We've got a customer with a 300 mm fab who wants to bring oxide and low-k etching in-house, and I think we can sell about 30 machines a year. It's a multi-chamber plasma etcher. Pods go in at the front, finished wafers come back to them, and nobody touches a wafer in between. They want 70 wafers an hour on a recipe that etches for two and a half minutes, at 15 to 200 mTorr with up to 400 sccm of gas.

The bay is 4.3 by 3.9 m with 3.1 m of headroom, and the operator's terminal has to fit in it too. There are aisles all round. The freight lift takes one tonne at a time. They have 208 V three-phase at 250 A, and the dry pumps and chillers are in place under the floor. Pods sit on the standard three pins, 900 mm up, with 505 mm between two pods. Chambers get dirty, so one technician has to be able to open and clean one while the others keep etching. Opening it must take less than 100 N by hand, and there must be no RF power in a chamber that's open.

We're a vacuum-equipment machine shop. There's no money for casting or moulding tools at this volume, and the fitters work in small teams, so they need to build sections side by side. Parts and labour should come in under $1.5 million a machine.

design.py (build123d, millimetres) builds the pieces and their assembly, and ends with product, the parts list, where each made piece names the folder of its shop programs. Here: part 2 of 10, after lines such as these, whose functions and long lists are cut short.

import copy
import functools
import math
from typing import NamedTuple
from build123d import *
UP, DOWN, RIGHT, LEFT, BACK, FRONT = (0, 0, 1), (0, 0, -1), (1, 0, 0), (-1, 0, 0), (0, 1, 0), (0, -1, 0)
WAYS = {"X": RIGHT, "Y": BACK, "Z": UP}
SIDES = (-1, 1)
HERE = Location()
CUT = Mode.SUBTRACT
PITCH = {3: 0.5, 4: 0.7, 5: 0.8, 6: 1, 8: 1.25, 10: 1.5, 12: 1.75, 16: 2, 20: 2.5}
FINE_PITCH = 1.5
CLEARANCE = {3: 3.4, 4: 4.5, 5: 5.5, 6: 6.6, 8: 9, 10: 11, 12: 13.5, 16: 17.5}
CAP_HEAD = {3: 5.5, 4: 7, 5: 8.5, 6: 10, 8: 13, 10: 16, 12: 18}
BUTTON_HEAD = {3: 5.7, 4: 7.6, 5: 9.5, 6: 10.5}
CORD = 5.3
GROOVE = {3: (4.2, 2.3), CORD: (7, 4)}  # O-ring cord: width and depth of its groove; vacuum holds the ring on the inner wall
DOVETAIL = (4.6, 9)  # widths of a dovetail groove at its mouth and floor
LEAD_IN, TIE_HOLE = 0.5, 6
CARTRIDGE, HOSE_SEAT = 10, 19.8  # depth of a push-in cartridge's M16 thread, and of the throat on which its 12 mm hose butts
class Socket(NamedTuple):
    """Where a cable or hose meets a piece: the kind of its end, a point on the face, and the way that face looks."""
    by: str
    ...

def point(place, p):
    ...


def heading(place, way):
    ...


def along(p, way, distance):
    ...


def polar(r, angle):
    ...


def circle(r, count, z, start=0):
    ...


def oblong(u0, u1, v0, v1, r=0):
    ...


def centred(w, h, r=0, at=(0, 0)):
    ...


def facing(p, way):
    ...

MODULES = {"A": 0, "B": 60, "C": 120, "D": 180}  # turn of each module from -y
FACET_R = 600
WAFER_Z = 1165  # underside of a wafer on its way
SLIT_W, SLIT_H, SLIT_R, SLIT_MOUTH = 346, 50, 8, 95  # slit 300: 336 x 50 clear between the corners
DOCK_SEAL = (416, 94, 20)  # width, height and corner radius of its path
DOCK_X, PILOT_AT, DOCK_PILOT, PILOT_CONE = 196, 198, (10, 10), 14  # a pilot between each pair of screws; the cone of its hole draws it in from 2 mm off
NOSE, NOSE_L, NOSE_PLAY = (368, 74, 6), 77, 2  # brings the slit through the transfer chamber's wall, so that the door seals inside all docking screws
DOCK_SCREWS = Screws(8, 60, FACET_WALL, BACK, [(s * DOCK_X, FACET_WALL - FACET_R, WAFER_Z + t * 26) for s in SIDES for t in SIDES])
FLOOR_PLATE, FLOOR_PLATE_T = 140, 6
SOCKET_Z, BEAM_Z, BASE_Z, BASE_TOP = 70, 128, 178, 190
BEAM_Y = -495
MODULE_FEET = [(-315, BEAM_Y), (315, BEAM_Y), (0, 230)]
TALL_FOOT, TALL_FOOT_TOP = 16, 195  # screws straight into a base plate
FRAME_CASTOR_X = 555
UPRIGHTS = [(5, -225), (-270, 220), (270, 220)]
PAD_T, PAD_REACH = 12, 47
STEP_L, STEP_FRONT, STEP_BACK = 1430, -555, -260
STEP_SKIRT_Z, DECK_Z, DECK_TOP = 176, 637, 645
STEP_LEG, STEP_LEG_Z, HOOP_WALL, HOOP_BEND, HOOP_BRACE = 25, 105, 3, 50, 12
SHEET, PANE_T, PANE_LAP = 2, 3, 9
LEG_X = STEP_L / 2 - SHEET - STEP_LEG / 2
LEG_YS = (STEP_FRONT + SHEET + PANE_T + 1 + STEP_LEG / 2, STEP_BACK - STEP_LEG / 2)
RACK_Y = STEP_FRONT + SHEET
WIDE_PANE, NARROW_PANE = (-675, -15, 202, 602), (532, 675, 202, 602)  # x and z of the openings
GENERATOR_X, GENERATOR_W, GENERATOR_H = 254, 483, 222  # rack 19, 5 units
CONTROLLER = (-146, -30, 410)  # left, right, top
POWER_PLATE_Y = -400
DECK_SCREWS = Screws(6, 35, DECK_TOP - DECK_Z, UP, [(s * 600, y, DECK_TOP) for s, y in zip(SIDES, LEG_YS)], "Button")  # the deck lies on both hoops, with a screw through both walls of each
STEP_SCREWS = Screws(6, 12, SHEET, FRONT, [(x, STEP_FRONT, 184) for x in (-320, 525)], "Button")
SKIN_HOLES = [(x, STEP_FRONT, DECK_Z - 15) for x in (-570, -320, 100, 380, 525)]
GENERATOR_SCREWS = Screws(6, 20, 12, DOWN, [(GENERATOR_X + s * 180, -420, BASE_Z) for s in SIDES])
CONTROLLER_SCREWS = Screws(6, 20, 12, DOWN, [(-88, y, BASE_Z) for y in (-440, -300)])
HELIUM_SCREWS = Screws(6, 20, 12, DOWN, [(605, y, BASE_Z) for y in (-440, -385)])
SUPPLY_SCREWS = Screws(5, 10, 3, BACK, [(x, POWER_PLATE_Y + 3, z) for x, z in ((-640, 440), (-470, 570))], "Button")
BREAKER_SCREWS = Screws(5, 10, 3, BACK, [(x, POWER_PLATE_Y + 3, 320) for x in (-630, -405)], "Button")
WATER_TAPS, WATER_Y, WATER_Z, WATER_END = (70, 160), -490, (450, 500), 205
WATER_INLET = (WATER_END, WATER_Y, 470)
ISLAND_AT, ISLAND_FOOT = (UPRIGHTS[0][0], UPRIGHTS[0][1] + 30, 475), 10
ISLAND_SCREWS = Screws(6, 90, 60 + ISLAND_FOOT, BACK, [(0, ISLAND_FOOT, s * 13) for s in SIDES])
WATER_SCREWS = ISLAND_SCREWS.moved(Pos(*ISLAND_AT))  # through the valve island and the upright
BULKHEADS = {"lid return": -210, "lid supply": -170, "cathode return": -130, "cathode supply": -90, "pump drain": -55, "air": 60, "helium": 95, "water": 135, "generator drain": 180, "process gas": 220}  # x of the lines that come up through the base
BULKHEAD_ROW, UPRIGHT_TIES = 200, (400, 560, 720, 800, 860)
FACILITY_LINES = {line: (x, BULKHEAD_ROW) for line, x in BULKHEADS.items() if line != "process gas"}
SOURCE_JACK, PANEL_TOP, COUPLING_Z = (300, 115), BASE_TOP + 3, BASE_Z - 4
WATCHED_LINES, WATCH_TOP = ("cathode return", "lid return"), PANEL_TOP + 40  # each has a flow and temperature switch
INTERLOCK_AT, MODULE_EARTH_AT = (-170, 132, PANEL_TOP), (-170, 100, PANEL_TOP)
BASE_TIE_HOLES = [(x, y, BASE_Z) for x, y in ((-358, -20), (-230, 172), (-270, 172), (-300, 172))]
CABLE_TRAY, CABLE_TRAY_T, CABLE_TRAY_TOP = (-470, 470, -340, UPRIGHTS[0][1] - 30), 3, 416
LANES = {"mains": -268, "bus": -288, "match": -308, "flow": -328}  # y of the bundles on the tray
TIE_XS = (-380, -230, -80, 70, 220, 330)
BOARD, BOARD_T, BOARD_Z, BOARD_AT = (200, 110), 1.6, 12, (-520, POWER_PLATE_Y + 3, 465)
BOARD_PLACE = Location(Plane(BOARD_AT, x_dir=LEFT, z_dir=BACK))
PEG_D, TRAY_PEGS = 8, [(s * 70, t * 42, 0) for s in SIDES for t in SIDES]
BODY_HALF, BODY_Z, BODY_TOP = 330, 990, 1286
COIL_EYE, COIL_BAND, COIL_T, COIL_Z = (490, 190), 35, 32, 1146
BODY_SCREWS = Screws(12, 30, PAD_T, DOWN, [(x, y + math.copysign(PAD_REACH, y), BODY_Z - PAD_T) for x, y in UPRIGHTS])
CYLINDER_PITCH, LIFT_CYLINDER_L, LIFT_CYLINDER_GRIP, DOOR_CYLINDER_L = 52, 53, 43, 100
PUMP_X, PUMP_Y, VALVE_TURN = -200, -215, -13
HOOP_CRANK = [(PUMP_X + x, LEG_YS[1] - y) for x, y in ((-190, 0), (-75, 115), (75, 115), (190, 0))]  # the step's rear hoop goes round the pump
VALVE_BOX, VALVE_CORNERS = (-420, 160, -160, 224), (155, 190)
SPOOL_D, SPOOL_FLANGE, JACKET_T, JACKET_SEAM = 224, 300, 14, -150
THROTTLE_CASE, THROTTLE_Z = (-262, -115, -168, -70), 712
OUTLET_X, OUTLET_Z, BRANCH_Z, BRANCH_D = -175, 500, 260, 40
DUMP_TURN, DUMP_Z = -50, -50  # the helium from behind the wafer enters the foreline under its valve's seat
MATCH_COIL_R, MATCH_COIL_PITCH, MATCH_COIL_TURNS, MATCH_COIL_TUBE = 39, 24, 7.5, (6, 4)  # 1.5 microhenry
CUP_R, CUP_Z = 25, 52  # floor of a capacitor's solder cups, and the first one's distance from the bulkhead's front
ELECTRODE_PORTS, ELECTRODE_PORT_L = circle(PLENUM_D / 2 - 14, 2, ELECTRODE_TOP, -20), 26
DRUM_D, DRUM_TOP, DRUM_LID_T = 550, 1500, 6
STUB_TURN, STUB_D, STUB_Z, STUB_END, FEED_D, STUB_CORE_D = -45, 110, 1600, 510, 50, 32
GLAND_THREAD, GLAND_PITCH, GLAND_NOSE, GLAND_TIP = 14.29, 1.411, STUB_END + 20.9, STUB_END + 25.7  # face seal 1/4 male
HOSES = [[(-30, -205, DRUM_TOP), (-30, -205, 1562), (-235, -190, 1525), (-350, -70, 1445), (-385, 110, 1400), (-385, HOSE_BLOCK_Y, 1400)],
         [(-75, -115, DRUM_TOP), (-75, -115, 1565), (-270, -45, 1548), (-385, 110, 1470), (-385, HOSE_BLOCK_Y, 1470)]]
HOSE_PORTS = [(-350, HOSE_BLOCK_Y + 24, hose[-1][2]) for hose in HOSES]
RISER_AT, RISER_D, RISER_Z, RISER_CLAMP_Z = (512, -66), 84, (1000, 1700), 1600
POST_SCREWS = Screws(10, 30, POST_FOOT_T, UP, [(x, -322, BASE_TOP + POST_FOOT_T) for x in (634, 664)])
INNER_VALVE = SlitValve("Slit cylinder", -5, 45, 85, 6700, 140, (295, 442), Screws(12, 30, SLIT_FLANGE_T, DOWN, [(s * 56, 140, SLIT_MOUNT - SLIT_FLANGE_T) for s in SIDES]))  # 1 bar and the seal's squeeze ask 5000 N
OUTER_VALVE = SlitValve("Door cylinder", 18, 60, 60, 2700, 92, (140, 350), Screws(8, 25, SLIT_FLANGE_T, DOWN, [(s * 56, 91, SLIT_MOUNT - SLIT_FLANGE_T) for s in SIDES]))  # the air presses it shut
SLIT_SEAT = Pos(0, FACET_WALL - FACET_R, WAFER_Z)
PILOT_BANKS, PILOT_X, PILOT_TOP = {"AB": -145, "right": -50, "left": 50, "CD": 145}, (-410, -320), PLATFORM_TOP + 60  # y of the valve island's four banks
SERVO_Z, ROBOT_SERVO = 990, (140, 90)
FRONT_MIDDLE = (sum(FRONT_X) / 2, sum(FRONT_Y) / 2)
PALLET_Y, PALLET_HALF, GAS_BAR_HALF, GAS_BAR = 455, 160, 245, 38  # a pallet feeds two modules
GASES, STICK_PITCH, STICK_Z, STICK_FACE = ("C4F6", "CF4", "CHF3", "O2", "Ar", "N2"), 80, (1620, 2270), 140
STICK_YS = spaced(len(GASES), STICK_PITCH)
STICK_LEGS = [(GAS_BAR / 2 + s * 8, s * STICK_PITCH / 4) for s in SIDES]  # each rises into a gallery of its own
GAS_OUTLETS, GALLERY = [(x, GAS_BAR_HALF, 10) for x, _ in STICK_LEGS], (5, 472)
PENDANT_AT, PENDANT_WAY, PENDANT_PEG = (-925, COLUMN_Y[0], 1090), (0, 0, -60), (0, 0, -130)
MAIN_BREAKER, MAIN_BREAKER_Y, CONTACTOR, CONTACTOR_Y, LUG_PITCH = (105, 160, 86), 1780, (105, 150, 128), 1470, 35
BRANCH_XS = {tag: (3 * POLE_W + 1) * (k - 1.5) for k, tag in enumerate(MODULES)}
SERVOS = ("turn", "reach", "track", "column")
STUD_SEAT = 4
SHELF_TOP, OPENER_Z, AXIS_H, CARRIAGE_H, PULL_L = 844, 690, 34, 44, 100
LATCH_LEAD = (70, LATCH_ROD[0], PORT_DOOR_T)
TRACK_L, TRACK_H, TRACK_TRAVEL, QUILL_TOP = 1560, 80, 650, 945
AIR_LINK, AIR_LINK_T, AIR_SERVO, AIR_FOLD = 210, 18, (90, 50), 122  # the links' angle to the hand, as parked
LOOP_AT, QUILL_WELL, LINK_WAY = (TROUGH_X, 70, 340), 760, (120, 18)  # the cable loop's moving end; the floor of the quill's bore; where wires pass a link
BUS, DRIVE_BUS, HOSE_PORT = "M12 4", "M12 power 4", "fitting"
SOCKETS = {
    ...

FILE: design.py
    **{piece: {"back": Socket(HOSE_PORT, (-5, 25, -12), LEFT), "forth": Socket(HOSE_PORT, (-5, 25, 12 - length), LEFT), "sensors": Socket("lead", (0, 0, -length), DOWN)}
       for piece, length in (("Lift cylinder", LIFT_CYLINDER_L), ("Liner cylinder", DOOR_CYLINDER_L))},
    "Side coil": {name: Socket("solder", (s * (COIL_EYE[0] / 2 + COIL_BAND), -BODY_HALF - COIL_T / 2, COIL_Z), (s, 0, 0)) for name, s in zip(("left", "right"), SIDES)},
    "Throttle drive": {"bus": Socket(BUS, (-215, THROTTLE_CASE[3], THROTTLE_Z + 23), BACK)},
    "Port jacket": {"mains": Socket("lead", (-135, VALVE_BOX[3] + JACKET_T, 840), BACK)},
    "Bonnet jacket": {"mains": Socket("lead", (-175, VALVE_BOX[3] + JACKET_T + 4, 840), BACK)},
    "Turbopump": {name: Socket(by, (*polar(125, turn), OUTLET_Z), (*polar(1, turn), 0)) for name, by, turn in (("drive", "M23 19", 105), ("out", "nipple", 85), ("in", "nipple", -20))},
    **{piece: {"pilot": Socket("nipple", (0, 41, 85), BACK), **more}
       for piece, more in (("Bypass valve", {}), ("Foreline valve", {"dump": Socket("nipple", (*polar(50, DUMP_TURN), DUMP_Z), (*polar(1, DUMP_TURN), 0))}))},
    "Stepper": {"windings": Socket("lead", (0, -27, -42), FRONT), "encoder": Socket("lead", (0, -27, -54), FRONT)},
    "Cover switch": {"contact": Socket("lead", (0, 10, 20), BACK)},
    "Match fan": {"supply": Socket("lead", (0, 40, 20), BACK)},
    "Match jack": {"in": Socket("M23 1", (32, 0, 44), RIGHT), "pin": Socket("solder", (0, 0, -8), DOWN)},
    "Vacuum capacitor": {"front": Socket("solder", (35, 0, CUP_Z), RIGHT), "rear": Socket("solder", (35, 0, CUP_Z + 2 * MATCH_COIL_R), RIGHT)},
    "Electrode cap": {name: Socket(HOSE_PORT, along(p, DOWN, HOSE_SEAT), UP) for name, p in zip(("in", "out"), ELECTRODE_PORTS)},
    "Twin hose": {name: Socket(HOSE_PORT, along(hose[0], DOWN, 14), DOWN) for name, hose in zip(("supply", "return"), HOSES)},
    "Hose block": {name: Socket(HOSE_PORT, along(p, LEFT, HOSE_SEAT), RIGHT) for name, p in zip(("in", "out"), HOSE_PORTS)},
    "Lid coupling": {"end": Socket(HOSE_PORT, (0, 75, 32), BACK)},
    "Outer ring coil": {"leads": Socket("solder", (*polar(240, 0), DRUM_TOP - DRUM_LID_T - 40), DOWN)},
    "Inner ring coil": {"leads": Socket("solder", (*polar(108, 30), DRUM_TOP - DRUM_LID_T - 40), DOWN)},
    "Stub tap": {"in": Socket("M23 1", (0, 0, -14), DOWN)},
    "Stub core": {"gas": Socket(HOSE_PORT, (GLAND_TIP, 0, STUB_Z), RIGHT)},
    "Endpoint detector": {"bus": Socket(BUS, (0, 36, 55), BACK)},
    "Final valve": {"in": Socket("nipple", (345, 125, 1370), BACK), "out": Socket("nipple", (365, -55, 1370), FRONT), "pilot": Socket("nipple", (360, 120, 1450), BACK)},
    "Lid switch": {"contact": Socket("M8 3", (0, 0, 10), UP)},
    "Coolant riser": {name: Socket(HOSE_PORT, (s * 15, 0, RISER_Z[0] - RISER_CLAMP_Z), DOWN) for name, s in zip(("in", "out"), SIDES)},
    "Platform island": {"bus": Socket(BUS, (PILOT_X[0], -50, PILOT_TOP - 25), LEFT), "air": Socket("nipple", (PILOT_X[1], 0, PILOT_TOP - 25), RIGHT),
                        **{f"{bank} sensors": Socket("M23 19", (PILOT_X[1] - 22, y, PILOT_TOP), UP) for bank, y in PILOT_BANKS.items()},
                        **{f"{bank} {k + 1}": Socket("nipple", (PILOT_X[0] + 12 + 20 * (k % 2), y + 18 * (k // 2 - 1.5), PILOT_TOP), UP) for bank, y in PILOT_BANKS.items() for k in range(8)}},
    **{valve.cylinder: {name: Socket(by, point(valve.seat, (0, valve.case_d / 2, valve.case[1] - short)), heading(valve.seat, BACK)) for name, by, short in (("back", "nipple", 105), ("sensors", "lead", 65), ("forth", "nipple", 25))}
       for valve in (INNER_VALVE, OUTER_VALVE)},
    "Roughing valve": {"pilot": Socket("nipple", (26, 26, -140), DOWN)},
    "Vent valve": {"bus": Socket(BUS, (0, 24, -205), BACK), "nitrogen": Socket(HOSE_PORT, (0, 0, -300), DOWN)},
    "Turn servo": {"bus": Socket(DRIVE_BUS, (0, -ROBOT_SERVO[0] / 2, -45), FRONT)},
    "Reach servo": {"bus": Socket(DRIVE_BUS, (-ROBOT_SERVO[0] / 2, 0, -45), LEFT)},
    "Fan filter": {"mains": Socket("M12 power 3", (-1150, FRONT_MIDDLE[1] - 587.5, 2340), FRONT)},
    **{piece: {"contacts": Socket("lead", (0, 0, -16), DOWN)} for piece in ("Push button", "Gas door switch")},
    "Stop button": {"contacts": Socket("screw", (0, 0, -16), DOWN)},
    "Strap jack": {"earth": Socket("lead", (0, 0, -16), DOWN)},
    "Door switch": {"contact": Socket("M8 3", (0, 0, 10), UP)},
    "Exhaust switch": {"contact": Socket("M8 3", (0, 0, 60), UP)},
    "Gas stick": {**{f"{name} {k}": Socket("M8 4", (STICK_FACE, y, STICK_Z[0] + z), RIGHT) for k, (_, y) in enumerate(STICK_LEGS) for name, z in (("in", 448), ("out", 378))},
                  **{f"pilot {k}": Socket("nipple", (88, y, STICK_Z[0] + 555), UP) for k, (_, y) in enumerate(STICK_LEGS)}},
    "Gas inlet bar": {gas: Socket(HOSE_PORT, (GAS_BAR / 2, y, -20), DOWN) for gas, y in zip(GASES, STICK_YS)},
    "Gas mixing bar": {f"out {k}": Socket(HOSE_PORT, spot, BACK) for k, spot in enumerate(GAS_OUTLETS)},
    "Gas island": {"bus": Socket(BUS, (55, -15, 0), RIGHT), "air": Socket("nipple", (55, 18, 0), RIGHT),
                   **{f"{bank} {k}": Socket("nipple", (55, s * (54 + 18 * (k // 2)), 14 * SIDES[k % 2]), RIGHT) for bank, s in zip(("AB", "CD"), SIDES) for k in range(2 * len(GASES))}},
    "Main breaker": {"in": Socket("screw", (0, MAIN_BREAKER[1] / 2, 35), BACK), "out": Socket("screw", (0, -MAIN_BREAKER[1] / 2, 35), FRONT), "tap": Socket("ferrule", (-LUG_PITCH / 2, -MAIN_BREAKER[1] / 2, 58), FRONT)},
    "Main contactor": {"in": Socket("screw", (0, CONTACTOR[1] / 2, 35), BACK), "coil": Socket("ferrule", (-30, 45, 112), BACK),
                       **{tag: Socket("ferrule", (0, -CONTACTOR[1] / 2, 28 + 14 * k), FRONT) for k, tag in enumerate(MODULES)}},
    "Control breaker": {"in": Socket("ferrule", (0, 42, 30), BACK), "out": Socket("ferrule", (0, -42, 30), FRONT)},
    "Branch breakers": {f"{end} {tag}": Socket("ferrule", along((x, 0, 30), way, 42), way) for tag, x in BRANCH_XS.items() for end, way in (("in", BACK), ("out", FRONT))},
    "Earth block": {"feed": Socket("screw", (0, 48, 35), BACK), **{name: Socket("ferrule", (14 * (k % 3 - 1), -48, 47 + 18 * (k // 3)), FRONT) for k, name in enumerate((*MODULES, "control", "frames"))}},
    "Mains terminals": {name: Socket("ferrule", (0, y, 48), UP) for name, y in (("drives", -36), ("logic", -18), ("fan", 18), ("in", 36))},
    "Logic supply": {"in": Socket("ferrule", (0, -50, 130), UP), "board": Socket("ferrule", (0, 62, 116), BACK)},
    "Drive supply": {"in": Socket("ferrule", (-30, -50, 130), UP), "out": Socket("ferrule", (38, 62, 60), BACK)},
    "Computer": {"supply": Socket("ferrule", (7, -50, 80), FRONT), "bus": Socket("ferrule", (30, 30, 95), UP), "terminal": Socket("M12 8", (-25, 25, 95), UP)},
    "Drive terminals": {name: Socket("ferrule", (x, y, 48), UP) for name, (x, y) in zip((*SERVOS, "bus", "feed"), [(x, y) for y in (32, 10, -25) for x in (-17, 17)])},
    "Drive contactor": {"in": Socket("ferrule", (0, -42, 60), FRONT), "out": Socket("ferrule", (0, 32, 70), UP), "coil": Socket("ferrule", (0, 42, 45), BACK)},
    "Teach pendant": {"bus": Socket("lead", (0, PENDANT_WAY[2], 0), DOWN)},
    "Dock slide": {name: Socket(by, (x, -40, 14), FRONT) for name, by, x in (("back", "nipple", -60), ("sensors", "M8 3", -20), ("forth", "nipple", 60))},
    "Opener axis": {"bus": Socket(BUS, (-215, -40, 17), FRONT), "latch": Socket("M8 4", (215, -40, 17), FRONT)},
    "Latch drive": {"motor": Socket("lead", LATCH_LEAD, UP)},
    "Pull cylinder": {name: Socket(by, (-35, y, CARRIAGE_H + z), LEFT) for name, by, y, z in (("back", "nipple", 10, 78), ("forth", "nipple", 10, 60), ("sensors", "lead", 25, 70))},
    "Robot track": {"bus": Socket(DRIVE_BUS, (60 - TRACK_L / 2, 90, 40), BACK)},
    "Robot column": {"bus": Socket(DRIVE_BUS, (LOOP_AT[0], -40, LOOP_AT[2]), BACK)},
    "Robot quill": {name: Socket("lead", (x, 0, QUILL_WELL), UP) for name, x in (("arm", 0), ("shoulder", 22))},
    "Arm servo": {"base": Socket("lead", (22, 0, 8 - AIR_SERVO[1]), DOWN), "side": Socket("JST PH 4", (-AIR_SERVO[0] / 2, 0, -35), LEFT)},
    "Edge sensor": {"signal": Socket("lead", (0, -12, 20), FRONT)},
    "Terminal supply": {"supply": Socket(DRIVE_BUS, (-95, -40, 700), FRONT), "link": Socket("M12 8", (-60, -40, 700), FRONT), "screen": Socket("M12 12", (-100, 0, 830), UP), "keys": Socket("M8 4", (-70, 0, 830), UP)},
    "Monitor": {"lead": Socket("lead", (-90, 0, 1180), DOWN)},
    "Keyboard": {"lead": Socket("lead", (-60, 0, 1005), DOWN)},
}
CHAIN = ["+24V_C", "FLOW1_OK", "FLOW2_OK", "FLOW3_OK", "FLOW4_OK", "VACUUM_OK", "LID_OK", "COVER_OK"]  # each switch feeds the next; the last one holds the relays of both RF generators
THREE_PHASE, CONTROL_MAINS, DRIVE_NETS = ["L1", "L2", "L3", "PE"], ["CONTROL_L1", "CONTROL_L2", "PE"], ["+48V", "GND", "CANH", "CANL"]
WINDINGS = {role: [f"{role.upper()}_{phase}{end}" for phase in "AB" for end in "12"] for role in ("tune", "load")}


def drop(rail):
    """The four nets of a fieldbus drop."""
    return [f"+24V_{rail}", "GND", "CANH", "CANL"]


def in_series(chain):
    """The nets of three-wire switches, each of which feeds the next."""
    return [net for feed, out in zip(chain, chain[1:]) for net in (feed, "GND", out)]


def stop_button(k):
    """The nets of a stop button's two contacts; both channels pass all four buttons in turn."""
    links = ["HOLD{}", "STOP{}_A", "STOP{}_B", "STOP{}_C", "STOP{}"]
    return [link.format(channel) for channel in (1, 2) for link in links[k:k + 2]]


PLUGS = {  # the control board's nets, from pin 1 on
    "J1": ["+24V", "GND"],
    "J2": ["CANH", "CANL", "GND", "PERMIT1", "PERMIT2", "GND"],
    "J3": [*drop("A") * 5, "RF_ON1", "RF_ON2"],
    "J4": [*drop("B") * 2, *CHAIN[4:6]],
    "J5": [*WINDINGS["tune"], *WINDINGS["load"], "+24V_B", "GND", *drop("B"), *in_series(CHAIN[5:7]), "GND"],
    "J6": [*[net for k in range(4) for net in CHAIN[k:k + 2]], "SOURCE_ON1", "SOURCE_ON2", "CANH", "CANL"],
    "J7": [*drop("B") * 2, *in_series(CHAIN[6:]), "GND"],
}
DOOR_CHAIN = ["+24V_S", "NEAR_SHUT", "LOW_SHUT", "DOORS_SHUT"]  # holds the drives' contactor
GAS_CHAIN = ["+24V_S", "LEFT_SHUT", "RIGHT_SHUT", "EXHAUST_OK"]  # holds the gas valves' supply
ALIGNER_WINDINGS = [f"ALIGN_{phase}{end}" for phase in "AB" for end in "12"]
SAFETY_PLUGS = {  # the safety board's nets, from pin 1 on
    "J1": ["+24V", "+24V", "GND", "GND"],
    "J2": [net for tag in MODULES for net in ("CANH", "CANL", "GND", "+24V_S", f"READY_{tag}", "GND")],
    "J3": [*drop("P") * 2, *stop_button(2), *stop_button(3)],
    "J4": [*drop("F") * 3, *ALIGNER_WINDINGS, "+24V_S", "GND", "EDGE", *drop("F"), "GND"],
    "J5": [*stop_button(0), "MIRROR", "START", "POWER_ON", "GND", "+24V_S", "RESET", "DRIVES_ON", "GND"],
    "J6": [*drop("AB"), *drop("CD"), *drop("V"), *in_series(GAS_CHAIN[:3]), *GAS_CHAIN[2:]],
    "J7": ["POWER_ON", "GND", "+24V_S", "MIRROR"],
    "J8": [*drop("P"), "GND", "GND"],
    "J9": [*in_series(DOOR_CHAIN), *stop_button(1), "GND"],
    "J10": ["CANH", "CANL", "CANH", "CANL", "DRIVES_ON", "GND"],
    "J11": ["+24V_T", "GND"],
    "J12": ["+24V_PC", "GND"],
}
PLUG_SPOTS = {"Control board": {"J1": (80, -38), "J2": (45, -38), "J3": (-25, -38), "J6": (-86, -10), "J4": (20, 38), "J5": (-65, 38), "J7": (-28, 38)},
              "Safety board": {"J1": (-86, -40), "J3": (-54, -42), "J8": (-32, -42), "J7": (-12, -42), "J10": (8, -42), "J9": (34, -42), "J5": (66, -42), "J2": (-40, 42), "J4": (12, 42), "J6": (64, 42), "J11": (-76, 42), "J12": (-90, 6)}}

# ---- Cables and hoses: what they are, their diameter, and the colours of their cores
GENERATOR_CABLE, UNIT_CABLE = ("4x4 cable", 11.5, "brown black grey green-yellow"), ("3x1.5 cable", 7.5, "brown black green-yellow")
HEATER_CABLE, TWIN_CABLE, SUPPLY_CABLE = ("2x0.75 silicone cable", 5.5, "brown black"), ("2x0.75 cable", 5.3, "red black"), ("2x1 cable", 6, "red blue")
BUS_CABLE, LOOP_CABLE = ("4x0.5 screened cable", 6.2, "red black white blue"), ("6x0.25 screened cable", 6.2, "red black white blue yellow orange")
MOTOR_CABLE, SENSOR_CABLE, PAIR_CABLE = ("4x0.5 cable", 5.6, "black green red blue"), ("3x0.25 flex cable", 4, "brown blue black"), ("2x0.25 cable", 3.8, "brown blue")
PUMP_CABLE, RF_CABLE, CHUCK_CABLE = ("19x0.5 screened cable", 11.4, ""), ("RG-393 coax", 10, ""), ("5 kV coax", 5, "")
FEED_CABLE, MODULE_CABLE = ("4x120 cable", 44.6, GENERATOR_CABLE[2]), ("4x16 cable", 20.3, GENERATOR_CABLE[2])
DRIVE_CABLE, JUMPER = ("4x1.5 screened chain cable", 8.5, BUS_CABLE[2]), ("4x0.25 screened cable", 5.3, BUS_CABLE[2])
IDLE_AMPS = {"PE": 0, "CANH": 0.05, "CANL": 0.05}  # cores that carry no load
SCREEN_CABLE, USB_CABLE, LINK_CABLE = ("12x0.25 screened cable", 7, ""), ("USB cable", 4, ""), ("Cat6", 6.5, "")
FLEX_CABLE, ARM_WIRE = ("4x0.25 flex cable", 4.4, BUS_CABLE[2]), ("AWG24 flex", BUS_CABLE[2])  # loose fine wires bear twisting
AIR_MAIN, AIR_HOSE, GAS_HOSE = ("black PU hose 8x6", 8, ""), ("black PU hose 4x2.5", 4, ""), ("grey 316L hose 6.35x4.6", 6.35, "")
SLIT_HOSE = ("black PU hose 6x4", 6, "")  # for the 125 mm cylinders
HELIUM_HOSE = ("white PFA hose 6x4", 6, "")  # it ends on the live cathode, so it must insulate
WATER_MAIN, WATER_HOSE, COOLANT_HOSE = ("black PU hose 12x9", 12, ""), ("black PU hose 10x8", 10, ""), ("black PFA hose 12x9", 12, "")


# ---- Finishes and the list of pieces
BLACK, CHARCOAL, GREY, LIGHT_GREY, WHITE = "#1d1e23 paint", "#2c2d34 paint", "#5d6570 paint", "#a4a7b0 paint", "#e6eaf2 paint"
ALUMINIUM, ANODISED, STAINLESS, IVORY, SMOKED = "aluminium", "#7d8088 anodised", "stainless steel", "#efece2 ceramic", "#39404e plastic"
AL, AL_SHEET, STEEL, STEEL_SHEET, SS304, SS316, ALUMINA = "aluminium 6061-T6", "aluminium 5052-H32", "mild steel S235", "steel DC01", "stainless steel 304", "stainless steel 316L", "ceramic Al2O3"
BLACK_ANODISED, DARK_SMOKED = "#24252b anodised", "#22232a plastic"
PIECES, MAKERS = {}, {}


def listed(maker, entry):
    name = maker.__name__.removeprefix("make_").replace("_", " ").capitalize()
    PIECES[name], MAKERS[name] = entry, functools.cache(maker)
    return MAKERS[name]


def made(material, finish, **more):
    return lambda maker: listed(maker, dict(folder=maker.__name__.removeprefix("make_"), material=material, finish=finish, **more))


def bought(what, finish, grams, **more):
    return lambda maker: listed(maker, dict(bought=what, finish=finish, grams=grams, **more))


def thread(d, start, way, length, male=True, pitch=None):
    return {"male": male, "d": d, "pitch": pitch or PITCH.get(d, FINE_PITCH), "from": start, "to": along(start, way, length)}


def threads_for(*patterns):
    return [thread(s.d, along(p, s.out, -s.grip), s.out, s.grip - s.length - 2 * PITCH[s.d], male=False) for s in patterns for p in s.spots]


# ---- Features; each works on the part that is being built
def contour(corners, radii, closed=True):
    """Straight lines through the corners, rounded where a radius is given."""
    corners, nodes, edges = [Vector(*p) for p in corners], [], []
    for k, (p, r) in enumerate(zip(corners, radii)):
        if r:
            a, b = (corners[k - 1] - p).normalized(), (corners[(k + 1) % len(corners)] - p).normalized()
            half = math.radians(a.get_angle(b)) / 2
            nodes.append((p + a * (r / math.tan(half)), p + (a + b).normalized() * (r / math.sin(half) - r), p + b * (r / math.tan(half))))
        else:
            nodes.append((p,))
    for node, following in zip(nodes, nodes[1:] + nodes[:closed]):
        if len(node) == 3:
            edges.append(Edge.make_three_point_arc(*node))
        if (following[0] - node[-1]).length > 1e-6:
            edges.append(Edge.make_line(node[-1], following[0]))
    return Wire(edges)


def outline_face(outline):
    return Face(contour([p[:2] for p in outline], [p[2] if len(p) > 2 else 0 for p in outline]))


def across(axis, at):
    """The sketch plane across an axis. X: y, z; Y: x, z; Z: x, y."""
    return {"X": Plane.YZ.offset(at), "Y": Plane.XZ.offset(-at), "Z": Plane.XY.offset(at)}[axis]


def prisms(outlines, axis, start, end, mode=Mode.ADD, place=HERE):
    faces = [place * (across(axis, start) * outline_face(outline)) for outline in outlines]
    extrude(faces, end - start, dir=heading(place, WAYS[axis]), mode=mode)


def prism(outline, axis, start, end, mode=Mode.ADD, place=HERE):
    prisms([outline], axis, start, end, mode, place)


def band(outer, inner, axis, start, end, mode=Mode.ADD):
    face = Face(outline_face(outer).outer_wire(), [outline_face(inner).outer_wire()])
    extrude(across(axis, start) * face, end - start, dir=WAYS[axis], mode=mode)


def block(x0, x1, y0, y1, z0, z1, mode=Mode.ADD, r=0):
    prism(oblong(x0, x1, y0, y1, r), "Z", z0, z1, mode)


def rounds(d, spots, way, length, mode=Mode.ADD):
    """Bosses, or holes if cut, from each spot along a way."""
    with Locations(*[facing(along(p, way, length / 2), way) for p in spots]):
        Cylinder(d / 2, abs(length), mode=mode)


def disc(d, z0, z1, mode=Mode.ADD, at=(0, 0)):
    rounds(d, [(*at, z0)], UP, z1 - z0, mode)


def turned(profile, at=(0, 0, 0), way=UP, mode=Mode.ADD):
    """A revolved profile of (diameter, height) corners."""
    face = Plane.XZ * outline_face([(p[0] / 2, *p[1:]) for p in profile])
    revolve(facing(at, way) * face, Axis(at, way), mode=mode)


def stepped(start, *steps, bore=0, at=(0, 0, 0), way=UP, mode=Mode.ADD, lead=0):
    """A stepped shaft or ring: each step is a diameter and the height at which it ends. Both ends are chamfered by lead."""
    heights = [start, *(z for _, z in steps)]
    side = [p for (d, z), z0 in zip(steps, heights) for p in ((d, z0), (d, z))]
    if lead:
        (first, _), *middle, (last, end) = side
        side = [(first - 2 * lead, start), (first, start + lead), *middle, (last, end - lead), (last - 2 * lead, end)]
    turned([(bore, start), *side, (bore, heights[-1])], at, way, mode)


def blended(r, z0, z1, *shapes):
    """Outlines and circles (diameter, x, y) made one, with a cutter's radius in the corners between them."""
    with BuildSketch() as plan:
        for shape in shapes:
            add(outline_face(shape) if isinstance(shape, list) else Pos(*shape[1:]) * Face(Wire.make_circle(shape[0] / 2)))
        edges = plan.face().outer_wire().order_edges()
        corners = [b @ 0 for a, b in zip([edges[-1], *edges], edges) if (b % 0 - a % 1).length > 0.01 and not plan.face().is_inside(b @ 0 + (b % 0 - a % 1).normalized() * 0.1)]
        fillet([v for v in plan.vertices() if any((Vector(v) - p).length < 0.001 for p in corners)], r)
    extrude(Pos(0, 0, z0) * plan.sketch, z1 - z0, dir=UP)


def hexagon(flats, r=0):
    return [(*polar(flats / math.sqrt(3), 60 * k), r) for k in range(6)]


def box_tube(w, h, wall, axis, start, end, at=(0, 0)):
    band(centred(w, h, 2 * wall, at), centred(w - 2 * wall, h - 2 * wall, wall, at), axis, start, end)


def tie_holes(w, h, heights):
    """Crosswise through a standing box tube, so that a tie goes round any corner."""
    for way, side in ((RIGHT, w), (BACK, h)):
        rounds(TIE_HOLE, [along((0, 0, z), way, -side / 2) for z in heights], way, side, CUT)


def folded(line, t, axis, start, end, r=None):
    """Sheet of thickness t that lies to the left of a line, bent at each corner with inside radius r (t if left out)."""
    corners, r, near, far = [Vector(*p) for p in line], r or t, [], []
    ways = [(b - a).normalized() for a, b in zip(corners, corners[1:])]
    for p, a, b in zip(corners, ways[:1] + ways, ways + ways[-1:]):
        turn = a.cross(b).Z
        q = p + Vector(-a.Y - b.Y, a.X + b.X) * (t / (1 + a.dot(b)))
        radii = (0, 0) if abs(turn) < 1e-6 else (r + t, r) if turn > 0 else (r, r + t)
        near.append((p.X, p.Y, radii[0]))
        far.append((q.X, q.Y, radii[1]))
    prism(near + far[::-1], axis, start, end)


def pipe(d, bore, corners, r):
    path = contour(corners, [0, *[r] * (len(corners) - 2), 0], closed=False)
    with BuildSketch(Plane(corners[0], z_dir=Vector(*corners[1]) - Vector(*corners[0]))) as section:
        Circle(d / 2)
        if bore:
            Circle(bore / 2, mode=CUT)
    sweep(section.sketch, path)


def cord(d, outline):
    """An O-ring laid along a rounded outline in the XY plane."""
    path = outline_face(outline).outer_wire()
    with BuildSketch(Plane(path @ 0, x_dir=UP, z_dir=path % 0)) as section:
        Circle(d / 2)
    sweep(section.sketch, path)


def clearance(*patterns, counterbore=0):
    for s in patterns:
        rounds(CLEARANCE[s.d], s.spots, s.out, -s.grip, CUT)
        if counterbore:
            rounds(CAP_HEAD[s.d] + 1, s.spots, s.out, counterbore, CUT)


def tap(d, spots, way, depth):
    """Tapped holes for a thread that goes in by depth: tapped two pitches further, drilled two more."""
    pitch = PITCH.get(d, FINE_PITCH)
    rounds(d, spots, way, depth + 2 * pitch, CUT)
    rounds(round(d - pitch, 1), spots, way, depth + 4 * pitch, CUT)


def tapped(*patterns):
    for s in patterns:
        tap(s.d, [along(p, s.out, -s.grip) for p in s.spots], tuple(-v for v in s.out), s.length - s.grip)


def hose_ports(spots, way, reach):
    """Cartridge ports, each with an 8 mm way behind it."""
    tap(16, spots, way, CARTRIDGE)
    for spot in spots:
        turned([(0, 0), (14, 0), (14, CARTRIDGE + 4 * PITCH[16]), (8, HOSE_SEAT), (8, reach), (0, reach)], spot, way, CUT)


def grooves(*seals):
    for s in seals:
        width, depth = GROOVE[s.cord]
        if s.radial:
            stepped(-width / 2, (s.bore + 2 * s.cord, width / 2), bore=s.bore + 0.4, at=s.at, way=s.out, mode=CUT)
        else:
            stepped(-depth, (s.bore + 2 * width, 0), bore=s.bore, at=s.at, way=s.out, mode=CUT)


def dovetail(s):
    """The section of a groove that keeps its O-ring when the lid above it opens."""
    middle, depth, (mouth, floor) = s.bore + s.cord, GROOVE[s.cord][1], DOVETAIL
    return [(middle + width, s.at[2] - z) for width, z in ((-mouth, 0), (-floor, depth), (floor, depth), (mouth, 0))]


def sockets(piece):
    """The connector shells, with their inserts, and the hose nipples of a bought unit."""
    for socket in SOCKETS[piece].values():
        width, height, depth, _ = socket.size()
        if width != height:
            place = Location(Plane(socket.at, x_dir=RIGHT, z_dir=socket.out))
            prism(centred(width + 4, height + 4, 2), "Z", -2, depth, place=place)
            prism(centred(width + 0.4, height + 0.4), "Z", depth - 1, depth, CUT, place)
        elif depth:
            stepped(-2, (width + 4, depth), at=socket.at, way=socket.out)
            stepped(depth - 1, (width + 0.4, depth), at=socket.at, way=socket.out, mode=CUT)


def snap_pegs(d, spots, grip):
    """Split pegs under z = 0, whose barbs catch behind a plate of thickness grip."""
    for x, y, _ in spots:
        turned([(0, 0), (d - 0.2, 0), (d - 0.2, -grip - 0.05), (d + 0.8, -grip - 0.05), (d - 1, -grip - 4), (0, -grip - 4)], (x, y, 0))
        prism(centred(d + 2, d / 3, 0, (x, y)), "Z", -grip - 4, 0, CUT)


def screw_heads(d, spots, out):
    """The button heads on a bought unit's panel."""
    for spot in spots:
        turned([(0, 0), (BUTTON_HEAD[d], 0), (BUTTON_HEAD[d], d / 2, 0.4 * d), (0, d / 2)], spot, out)
        prism(hexagon(0.6 * d), "Z", d / 4, d / 2, CUT, facing(spot, out))


def grown(size, by, at=(0, 0)):
    return centred(size[0] + 2 * by, size[1] + 2 * by, size[2] + by, at)


def slit_passes(face, end, height):
    """The wafer's way along y, as outlines and where each ends; beyond the mouth its corners are those of a longer, thicker cutter."""
    mouth = face + math.copysign(min(SLIT_MOUTH, abs(end - face)), end - face)
    return [(centred(SLIT_W, height, r, (0, WAFER_Z)), to) for r, to in [(min(20, height / 2 - 1), end)] * (mouth != end) + [(SLIT_R, mouth)]]


def slit(face, end, place=HERE, height=SLIT_H):
    for outline, to in slit_passes(face, end, height):
        prism(outline, "Y", face, to, CUT, place)


def docking_face(y, slit_end):
    """A face that looks along +y and sits on a facet of the transfer chamber: seal groove, pilots, tapped holes, and the nose with the slit and the door's seat."""
    width, depth = GROOVE[CORD]
    band(grown(DOCK_SEAL, width - CORD / 2, (0, WAFER_Z)), grown(DOCK_SEAL, -CORD / 2, (0, WAFER_Z)), "Y", y - depth, y, CUT)
    rounds(DOCK_PILOT[0] - 0.1, [(s * PILOT_AT, y, WAFER_Z) for s in SIDES], BACK, DOCK_PILOT[1])
    tapped(DOCK_SCREWS.moved(Pos(0, FACET_R + y)))
    prism(centred(*NOSE, (0, WAFER_Z)), "Y", y, y + NOSE_L)
    prism(centred(2 * NOSE[0], 2 * NOSE[1]), "Z", 0, NOSE_L, CUT, Pos(0, FACET_R + y) * SLIT_SEAT * INNER_VALVE.seat * Pos(0, -20))
    slit(y + NOSE_L, slit_end)


def kf_flange(outside, recess, neck, bore, length, at, way):
    """A KF flange whose face lies at a point and looks along a way."""
    turned([(bore, -length), (neck, -length), (neck, -3 - (outside - neck) / 2 * math.tan(math.radians(15))), (outside, -3), (outside, 0), (recess, 0), (recess, -2.5), (bore, -2.5)], at, way)


# ---- Standard parts
def make_screw(head, d, length):
    with BuildPart() as part:
        if head == "Hex":
            disc(d, -length, 0)
            prism(hexagon(1.5 * d), "Z", 0, 0.625 * d)
        elif head == "Cap":
            stepped(-length, (d, 0), (CAP_HEAD[d], d))
            prism(hexagon(0.8 * d), "Z", d / 2, d, CUT)
        else:
            height = 0.55 * d
            turned([(0, -length), (d, -length), (d, 0), (BUTTON_HEAD[d], 0), (BUTTON_HEAD[d], 0.1 * d), (1.4 * d, 0.4 * d), (0.8 * d, height), (0, height)])
            prism(hexagon(0.6 * d), "Z", height / 2, height, CUT)
    return part.part


def make_seal(bore, cord_d):
    with BuildPart() as part:
        Torus((bore + cord_d) / 2, cord_d / 2)
    return part.part


def castor(wheel, width, height, trail, stem, stem_length=15, brake=False):
    """A swivel castor under z = 0, with its threaded stem above."""
    axle = wheel / 2 - height  # wheel, fork and stem are drawn as one
    stepped(-18, (width + 20, -6), (width + 6, 0), (stem, stem_length))
    prism([(-20, -18), (20, -18), (-trail + 16, axle - 12, 8), (-trail - 16, axle - 12, 8), (-trail - 16, -30)], "X", -width / 2 - 5, width / 2 + 5)
    block(-width / 2 - 2, width / 2 + 2, -wheel, wheel, -height, -22, CUT)
    rounds(12, [(-width / 2 - 8, -trail, axle)], RIGHT, width + 16)
    half = [(0, width / 4), (0.6 * wheel, width / 4), (0.7 * wheel, width / 2), (wheel, width / 2, 7)]
    turned(half + [(p[0], -p[1], *p[2:]) for p in half[::-1]], (0, -trail, axle), RIGHT)
    if brake:
        toe = -trail - wheel / 2
        folded([(-15, -20), (toe + 14, -20), (toe, -30), (toe - 12, -30)][::-1], 3, "X", -width / 2, width / 2)


STEP_CASTOR, FRAME_CASTOR = (75, 24, STEP_LEG_Z, 28), (100, 32, BEAM_Z - 1, 32)  # wheel, width, height, trail


@bought("swivel castor 75 mm with brake and expanding plug for square tube 25 x 3", "zinc steel", 450)
def make_step_castor():
    plug = STEP_LEG - 2 * HOOP_WALL + 0.04
    with BuildPart() as part:
        castor(*STEP_CASTOR, 10, brake=True)
        prism(centred(plug, plug, HOOP_WALL), "Z", 0, 45)
    return part.part


@bought("swivel castor 100 mm, stem M12 x 50", "#6a717e paint", 910, threads=[thread(12, (0, 0, 0), UP, BASE_Z - BEAM_Z)])
def make_frame_castor():
    with BuildPart() as part:
        castor(*FRAME_CASTOR, 12, BASE_Z - BEAM_Z)
    return part.part


@bought("levelling castor 75 mm with screw-down pad, stem M16 x 67", "#6a717e paint", 1100, threads=[thread(TALL_FOOT, (0, 0, 0), UP, TALL_FOOT_TOP - BEAM_Z)])
def make_levelling_castor():  # the module rolls to its facet on this and the two frame castors
    with BuildPart() as part:
        castor(75, 24, FRAME_CASTOR[2], 66, TALL_FOOT, TALL_FOOT_TOP - BEAM_Z)
        turned([(0, -BEAM_Z), (50, -BEAM_Z), (50, 8 - BEAM_Z), (20, 18 - BEAM_Z), (20, -18), (0, -18)])
        prism(hexagon(24), "Z", 24 - BEAM_Z, 37 - BEAM_Z)
    return part.part


@bought("levelling foot M20 with lock nut, pad 60 mm", STAINLESS, 580, threads=[thread(20, (0, 0, SOCKET_Z), UP, 45)])
def make_levelling_foot():
    with BuildPart() as part:
        turned([(0, FLOOR_PLATE_T), (60, FLOOR_PLATE_T), (60, 14), (30, 26), (20, 26), (20, 115), (0, 115)])
        prism(hexagon(30), "Z", 28, 42)
        prism(hexagon(30), "Z", SOCKET_Z - 10, SOCKET_Z)
    return part.part


@bought("levelling foot M16 x 160 with lock nut, pad 60 mm", STAINLESS, 580, threads=[thread(TALL_FOOT, (0, 0, BEAM_Z), UP, TALL_FOOT_TOP - BEAM_Z)])
def make_tall_foot():  # the frame stands on its nut
    with BuildPart() as part:
        turned([(0, 0), (60, 0), (60, 8), (26, 20), (TALL_FOOT, 20), (TALL_FOOT, TALL_FOOT_TOP), (0, TALL_FOOT_TOP)])
        prism(hexagon(24), "Z", 22, 35)
        prism(hexagon(24), "Z", BEAM_Z - 13, BEAM_Z)
    return part.part


@made(SS304, "#4b4d57 paint")
def make_floor_plate():
    with BuildPart() as part:
        prism(centred(FLOOR_PLATE, FLOOR_PLATE, 3), "Z", 0, FLOOR_PLATE_T)
        rounds(11, circle(75, 4, 0, 45), UP, FLOOR_PLATE_T, CUT)
    return part.part


@made(STEEL, CHARCOAL)
def make_foot_socket():
    with BuildPart() as part:
        prism(centred(50, 50), "Z", SOCKET_Z, BEAM_Z)
        disc(20, SOCKET_Z, BEAM_Z, CUT)
    return part.part


@bought("O-ring FKM 300 x 5.3", "black rubber", 40, material="rubber FKM")
def make_dock_seal():  # stretched 3% on its groove's inner wall, so that it stays in while the module is docked
    with BuildPart() as part:
        cord(CORD, centred(*DOCK_SEAL))
    return part.part

# ---- Module frame
@made(STEEL, BLACK)
def make_module_base():
    with BuildPart() as part:
        half = [(680, RACK_Y, 5), (680, -290, 10), (500, -290, 20), (500, -60, 20), (310, 270, 20)]
        prism(half + [(-x, y, r) for x, y, r in half[::-1]], "Z", BASE_Z, BASE_TOP)
        prisms([oblong(-330, -50, -230, 150, 40), oblong(50, 330, -70, 150, 40), oblong(110, 400, -380, -130, 40)], "Z", BASE_Z, BASE_TOP, CUT)  # ways for lines from the floor
        rounds(20, [(x, BULKHEAD_ROW, BASE_Z) for x in BULKHEADS.values()], UP, BASE_TOP - BASE_Z, CUT)
        clearance(GENERATOR_SCREWS, CONTROLLER_SCREWS, HELIUM_SCREWS)
        tapped(STEP_SCREWS, POST_SCREWS)
        rounds(14, [*BASE_TIE_HOLES, *[(s * FRAME_CASTOR_X, BEAM_Y, BASE_Z) for s in SIDES]], UP, BASE_TOP - BASE_Z, CUT)
        disc(TALL_FOOT, BASE_Z, BASE_TOP, CUT, MODULE_FEET[2])
    return part.part


@made(STEEL, BLACK)
def make_front_beam():
    with BuildPart() as part:
        box_tube(70, BASE_Z - BEAM_Z, 5, "X", -600, 600, (BEAM_Y, (BEAM_Z + BASE_Z) / 2))
        rounds(12, [(s * FRAME_CASTOR_X, BEAM_Y, BEAM_Z) for s in SIDES], UP, BASE_Z - BEAM_Z, CUT)
    return part.part


@made(STEEL, BLACK)
def make_spine_beam():
    with BuildPart() as part:
        box_tube(70, BASE_Z - BEAM_Z, 5, "Y", BEAM_Y + 35, 265, (0, (BEAM_Z + BASE_Z) / 2))
        disc(TALL_FOOT + 1, BEAM_Z, BASE_Z, CUT, MODULE_FEET[2])
    return part.part


@made(STEEL, BLACK)
def make_upright():
    with BuildPart() as part:
        box_tube(40, 60, 4, "Z", BASE_TOP, BODY_Z - PAD_T)
        clearance(WATER_SCREWS.moved(Pos(-UPRIGHTS[0][0], -UPRIGHTS[0][1])))
        tie_holes(40, 60, UPRIGHT_TIES)
    return part.part


@made(STEEL, BLACK)
def make_top_plate():  # ties the uprights together, clear of the cathode and the pump port
    rear = [(295, 180, 10), (295, 290, 10), (240, 290, 10), (240, 222, 10), (-240, 222, 10), (-240, 290, 10), (-295, 290, 10), (-295, 180, 10)]
    with BuildPart() as part:
        prism([*rear, (185, 180, 20), (185, -190, 60), (-25, -190, 10), (-25, -295, 10), (235, -295, 110), (235, 180, 10)], "Z", BODY_Z - PAD_T, BODY_Z)
        clearance(BODY_SCREWS)
    return part.part


@made(STEEL, BLACK)
def make_power_plate():
    with BuildPart() as part:
        folded([(-365, POWER_PLATE_Y - 110), (-365, POWER_PLATE_Y + 3), (-670, POWER_PLATE_Y + 3), (-670, POWER_PLATE_Y - 110)], 3, "Z", BASE_TOP, 605)
        prisms([oblong(-612, -425, 268, 372, 8), oblong(-622, -508, 552, 588, 8)], "Y", POWER_PLATE_Y, POWER_PLATE_Y + 3, CUT)
        rounds(PEG_D, [point(BOARD_PLACE, p) for p in TRAY_PEGS], FRONT, 3, CUT)
        clearance(SUPPLY_SCREWS, BREAKER_SCREWS)
    return part.part


@made(STEEL, BLACK)
def make_cable_tray():  # lies over the rack units, with slots for ties between its lanes
    left, right, front, back = CABLE_TRAY
    under = CABLE_TRAY_TOP - CABLE_TRAY_T
    with BuildPart() as part:
        prism([(left, front, 5), (-410, front, 5), (-410, POWER_PLATE_Y + 3), (-372, POWER_PLATE_Y + 3), (-372, front, 5), (right, front, 5), (right, back, 5), (left, back, 5)], "Z", under, CABLE_TRAY_TOP)
        prisms([centred(10, 4, 1, (x, y + 10)) for x in TIE_XS for y in list(LANES.values())[1:]], "Z", under, CABLE_TRAY_TOP, CUT)
        prisms([centred(4, 10, 1, (right - x, back - 17)) for x in (35, 60, 80)], "Z", under, CABLE_TRAY_TOP, CUT)
    return part.part


def earth_stud(at=(0, 0, 0)):
    stepped(0, (14, STUD_SEAT), (6, STUD_SEAT + 3), (14, STUD_SEAT + 4), (6, STUD_SEAT + 12), at=at)
    prism(hexagon(10), "Z", STUD_SEAT + 4, STUD_SEAT + 9, place=Pos(*at))


FACILITY_PANEL = "weld-on bulkhead panel with nine self-sealing quick couplings, two of them with 24 V flow and 70 C switches, 7-16 RF and M12 interlock feedthroughs and an M6 earth stud"


@bought(FACILITY_PANEL, STAINLESS, 1500, material=SS304, threads=[thread(29, (*SOURCE_JACK, COUPLING_Z), UP, 12)])
def make_facility_panel():  # the lines from chillers, supplies and source generator plug in from below
    (x, y), spots = SOURCE_JACK, list(FACILITY_LINES.values())
    left, right, back, front = spots[0][0] - 15, spots[-1][0] + 20, BULKHEAD_ROW + 17, BULKHEAD_ROW - 17
    with BuildPart() as part:
        prism([(left, back, 5), (left, front, 5), (right - 40, front), (right - 40, y - 20, 10), (x + 20, y - 20, 10), (x + 20, y + 50, 10), (right, y + 50), (right, back, 5)], "Z", BASE_TOP, PANEL_TOP)
        for spot in spots:
            stepped(COUPLING_Z, (19, BASE_Z), (18, BASE_TOP), bore=11, at=(*spot, 0))
        disc(29, COUPLING_Z, BASE_TOP, at=SOURCE_JACK)  # 7-16 jack, M29 x 1.5
        stepped(COUPLING_Z, (22.5, COUPLING_Z + 0.6), (18, COUPLING_Z + 9), (16, COUPLING_Z + 14), at=(x, y, 0), mode=CUT)
        stepped(COUPLING_Z + 2.5, (7, COUPLING_Z + 14), bore=5, at=(x, y, 0))
        prisms([centred(26, 28, 3, FACILITY_LINES[line]) for line in WATCHED_LINES], "Z", PANEL_TOP, WATCH_TOP)
        block(INTERLOCK_AT[0] - 18, INTERLOCK_AT[0] + 18, MODULE_EARTH_AT[1] - 12, BULKHEAD_ROW, BASE_TOP, PANEL_TOP, r=5)
        stepped(COUPLING_Z, (12, BASE_TOP), bore=8.5, at=(*INTERLOCK_AT[:2], 0))
        earth_stud(MODULE_EARTH_AT)
        sockets("Facility panel")
        rounds(7, [(*spot, COUPLING_Z) for spot in spots], UP, 80, CUT)
    return part.part


# ---- Units under the step
@bought("RF generator 13.56 MHz 3 kW, 208 V, water cooled, rack 19 x 5U", "#3b3c45 paint", 32000, threads=threads_for(GENERATOR_SCREWS))
def make_bias_generator():
    middle = BASE_TOP + GENERATOR_H / 2
    with BuildPart() as part:
        block(GENERATOR_X - 220, GENERATOR_X + 220, RACK_Y + 6, -100, BASE_TOP, BASE_TOP + GENERATOR_H - 4)
        prism(centred(GENERATOR_W, GENERATOR_H, 0, (GENERATOR_X, middle)), "Y", RACK_Y, RACK_Y + 6)
        prisms([centred(126, 11, 0, (GENERATOR_X + 136 * i, middle + 62 * j + 17 * k)) for i in (-1, 0, 1) for j in (-1, 0, 1) for k in (-1, 0, 1)], "Y", RACK_Y, RACK_Y + 5, CUT)
        for s in SIDES:
            x = GENERATOR_X + s * 218
            folded([(RACK_Y, middle + 65), (RACK_Y - 32, middle + 65), (RACK_Y - 32, middle - 65), (RACK_Y, middle - 65)], 9, "X", x - 6, x + 6)
        screw_heads(6, [(GENERATOR_X + s * 232.5, RACK_Y, middle + t * 73) for s in SIDES for t in SIDES], FRONT)
        sockets("Bias generator")
        tapped(GENERATOR_SCREWS)
    return part.part


@bought("turbopump controller 208 V 750 W", "#c9d2de paint", 8000, threads=threads_for(CONTROLLER_SCREWS))
def make_pump_controller():
    left, right, top = CONTROLLER
    with BuildPart() as part:
        block(left, right, RACK_Y + 5, -270, BASE_TOP, top)
        prisms([oblong(right - 42, right - 18, 225, 320), oblong(left + 16, left + 42, 255, 310)], "Y", RACK_Y + 5, RACK_Y + 9, CUT)
        rounds(12, [(left + 24, RACK_Y + 5, z) for z in (230, 345, 378)], BACK, 4, CUT)
        sockets("Pump controller")
        tapped(CONTROLLER_SCREWS)
    return part.part


@bought("helium pressure controller with dump valve, and six-channel coil driver, 208 V 800 W", "#4b4d58 paint", 9000, threads=threads_for(HELIUM_SCREWS))
def make_helium_unit():
    with BuildPart() as part:
        block(535, 675, -525, -360, BASE_TOP, 600)
        prisms([oblong(555, 660, 540, 592), oblong(545, 600, 255, 325), oblong(610, 665, 255, 325)], "Y", -525, -517, CUT)
        band(oblong(568, 647, 550, 582, 3), oblong(575, 640, 557, 575), "Y", -527, -517)  # the display's bezel
        prism(centred(50, 50, 3, (605, 415)), "Y", -527, -525)
        sockets("Helium unit")
        tapped(HELIUM_SCREWS)
    return part.part


@bought("electrostatic chuck supply 2.5 kV, 24 V 50 W", "#77737a paint", 3500, threads=threads_for(SUPPLY_SCREWS))
def make_chuck_supply():
    with BuildPart() as part:
        block(-655, -450, -525, POWER_PLATE_Y, 408, 605)
        rounds(16, [(-635, -525, 470)], FRONT, 8)
        block(-620, -450, POWER_PLATE_Y - 6, POWER_PLATE_Y, 408, 540, CUT)
        screw_heads(4, [(-640, -525, z) for z in (425, 550, 585)], FRONT)
        sockets("Chuck supply")
        tapped(SUPPLY_SCREWS)
    return part.part


@bought("distribution block 208 V 63 A: 12 breaker poles, a contactor and a 24 V 10 A supply on a 35 mm rail", "#9a9da6 plastic", 2800, threads=threads_for(BREAKER_SCREWS))
def make_breaker_block():
    with BuildPart() as part:
        block(-655, -380, -500, POWER_PLATE_Y, 260, 380)
        prisms([oblong(-652 + 18 * k, -636 + 18 * k, 295, 345) for k in range(12)] + [oblong(-430, -385, 280, 360)], "Y", -520, -500)
        sockets("Breaker block")
        tapped(BREAKER_SCREWS)
    return part.part


@made(AL, ALUMINIUM)
def make_water_manifold():
    x, y = UPRIGHTS[0][0], UPRIGHTS[0][1] - 30
    with BuildPart() as part:
        prism([(x - 15, y), (x - 15, WATER_Y - 20), (WATER_END, WATER_Y - 20), (WATER_END, WATER_Y + 20), (x + 15, WATER_Y + 20, 12), (x + 15, y)], "Z", *WATER_Z)
        tapped(WATER_SCREWS)
        outlets = [(x, WATER_Y, WATER_Z[1]) for x in WATER_TAPS]
        tap(14, outlets, DOWN, 10)
        rounds(7.5, outlets, DOWN, WATER_Z[1] - WATER_INLET[2], CUT)
        hose_ports([WATER_INLET], LEFT, WATER_END - WATER_TAPS[0] + 8)  # one gallery feeds generator and turbopump
    return part.part


@bought("coolant flow switch 24 V with quick coupling, M14 x 1.5", STAINLESS, 220, threads=[thread(14, (0, 0, 0), DOWN, 10)])
def make_flow_switch():
    with BuildPart() as part:
        stepped(-10, (14, 0), (28, 14), (20, 55), (26, 75), (14, 95))
        sockets("Flow switch")
        disc(8, -10, 70, CUT)
        rounds(7, [(0, 0, 65)], BACK, 13, CUT)
    return part.part


@bought("valve island, eight 3/2 pilots 24 V 1 W, with fieldbus node and sensor inputs", "#9a9da6 plastic", 900)
def make_valve_island():
    with BuildPart() as part:
        block(-30, 30, 0, ISLAND_FOOT, -62, 128)
        prisms([oblong(-30, 30, -62, -22, 3), oblong(-30, 30, 22, 50, 3), *[oblong(-30, 30, 52 + 18 * k, 68 + 18 * k, 2) for k in range(4)]], "Y", ISLAND_FOOT, 60)
        sockets("Valve island")
        clearance(ISLAND_SCREWS)
    return part.part


@made("PA12", "black plastic")
def make_board_tray():  # snaps into a 3 mm plate; four hooks hold the board on its rim
    (length, width), top = BOARD, BOARD_Z + BOARD_T
    edge = width / 2 + 0.2
    with BuildPart() as part:
        band(centred(length + 8, width + 8, 4), centred(length - 30, width - 44, 6), "Z", 0, 3)
        band(centred(length + 8, width + 8, 4), centred(length - 5, width - 5, 1), "Z", 3, top)
        prism(centred(length + 0.4, 2 * edge), "Z", BOARD_Z, top, CUT)
        for x, s in [(t * length / 4, s) for t in SIDES for s in SIDES]:
            prism(centred(22, 10, 0, (x, s * edge)), "Z", 3, top, CUT)
            prism([(s * y, z) for y, z in ((edge, 3), (edge + 2.4, 3), (edge + 1.6, top + 3), (edge + 0.2, top + 3), (edge - 0.8, top + 0.05), (edge, top + 0.05))], "X", x - 9, x + 9)
        snap_pegs(PEG_D, TRAY_PEGS, 3)
    return part.part


@made("FR4", "#1f6b3a plastic")
def make_control_board():  # fieldbus node, interlock chain and two stepper drives
    with BuildPart() as part:
        prism(centred(*BOARD), "Z", 0, BOARD_T)
    return part.part


# ---- Step
@made(STEEL_SHEET, CHARCOAL)
def make_step_skin():
    half, left, right = STEP_L / 2, GENERATOR_X - GENERATOR_W / 2 - 3, GENERATOR_X + GENERATOR_W / 2 + 3
    with BuildPart() as part:
        folded([(-half, STEP_BACK), (-half, STEP_FRONT), (half, STEP_FRONT), (half, STEP_BACK)], SHEET, "Z", STEP_SKIRT_Z, DECK_Z)
        bays = [oblong(left, right, STEP_SKIRT_Z, BASE_TOP + GENERATOR_H + 3), oblong(left, 220, 450, 590, 3), oblong(236, right, 450, 590, 3)]
        prisms([oblong(*WIDE_PANE, 3), oblong(*NARROW_PANE, 3), *bays], "Y", STEP_FRONT, RACK_Y, CUT)
        clearance(STEP_SCREWS, STEP_SCREWS._replace(spots=SKIN_HOLES))
    return part.part


def hoop_line(y, crank=()):
    """The corners of a hoop's middle line: up one leg, along under the deck, and down the other."""
    top = DECK_Z - STEP_LEG / 2
    return [(-LEG_X, y, STEP_LEG_Z), *[(*p, top) for p in ((-LEG_X, y), *crank, (LEG_X, y))], (LEG_X, y, STEP_LEG_Z)]


def hoop(corners, screw):
    with BuildSketch(Plane(corners[0])) as section:
        RectangleRounded(STEP_LEG, STEP_LEG, 2 * HOOP_WALL)
        offset(amount=-HOOP_WALL, mode=CUT)
    sweep(section.sketch, contour(corners, [0, *[HOOP_BEND] * (len(corners) - 2), 0], closed=False))
    rounds(DECK_SCREWS.d, [screw], DOWN, DECK_SCREWS.length, CUT)


@made(STEEL, CHARCOAL)
def make_front_hoop():
    with BuildPart() as part:
        hoop(hoop_line(LEG_YS[0]), DECK_SCREWS.spots[0])
    return part.part


@made(STEEL, CHARCOAL)
def make_rear_hoop():
    with BuildPart() as part:
        hoop(hoop_line(LEG_YS[1], HOOP_CRANK), DECK_SCREWS.spots[1])
    return part.part


@made(STEEL, CHARCOAL)
def make_hoop_brace():  # a flat bar on edge, welded along the rear hoop's front
    half, end = STEP_LEG / 2, LEG_X - HOOP_BEND
    front = LEG_YS[1] - half
    crank = [(x + math.copysign(half * math.tan(math.pi / 8), x - PUMP_X), y - half) for x, y in HOOP_CRANK]  # the crank turns by 45 degrees
    with BuildPart() as part:
        folded([(end, front), *crank[::-1], (-end, front)], HOOP_BRACE, "Z", DECK_Z - STEP_LEG, DECK_Z, HOOP_BEND - HOOP_BRACE)
    return part.part
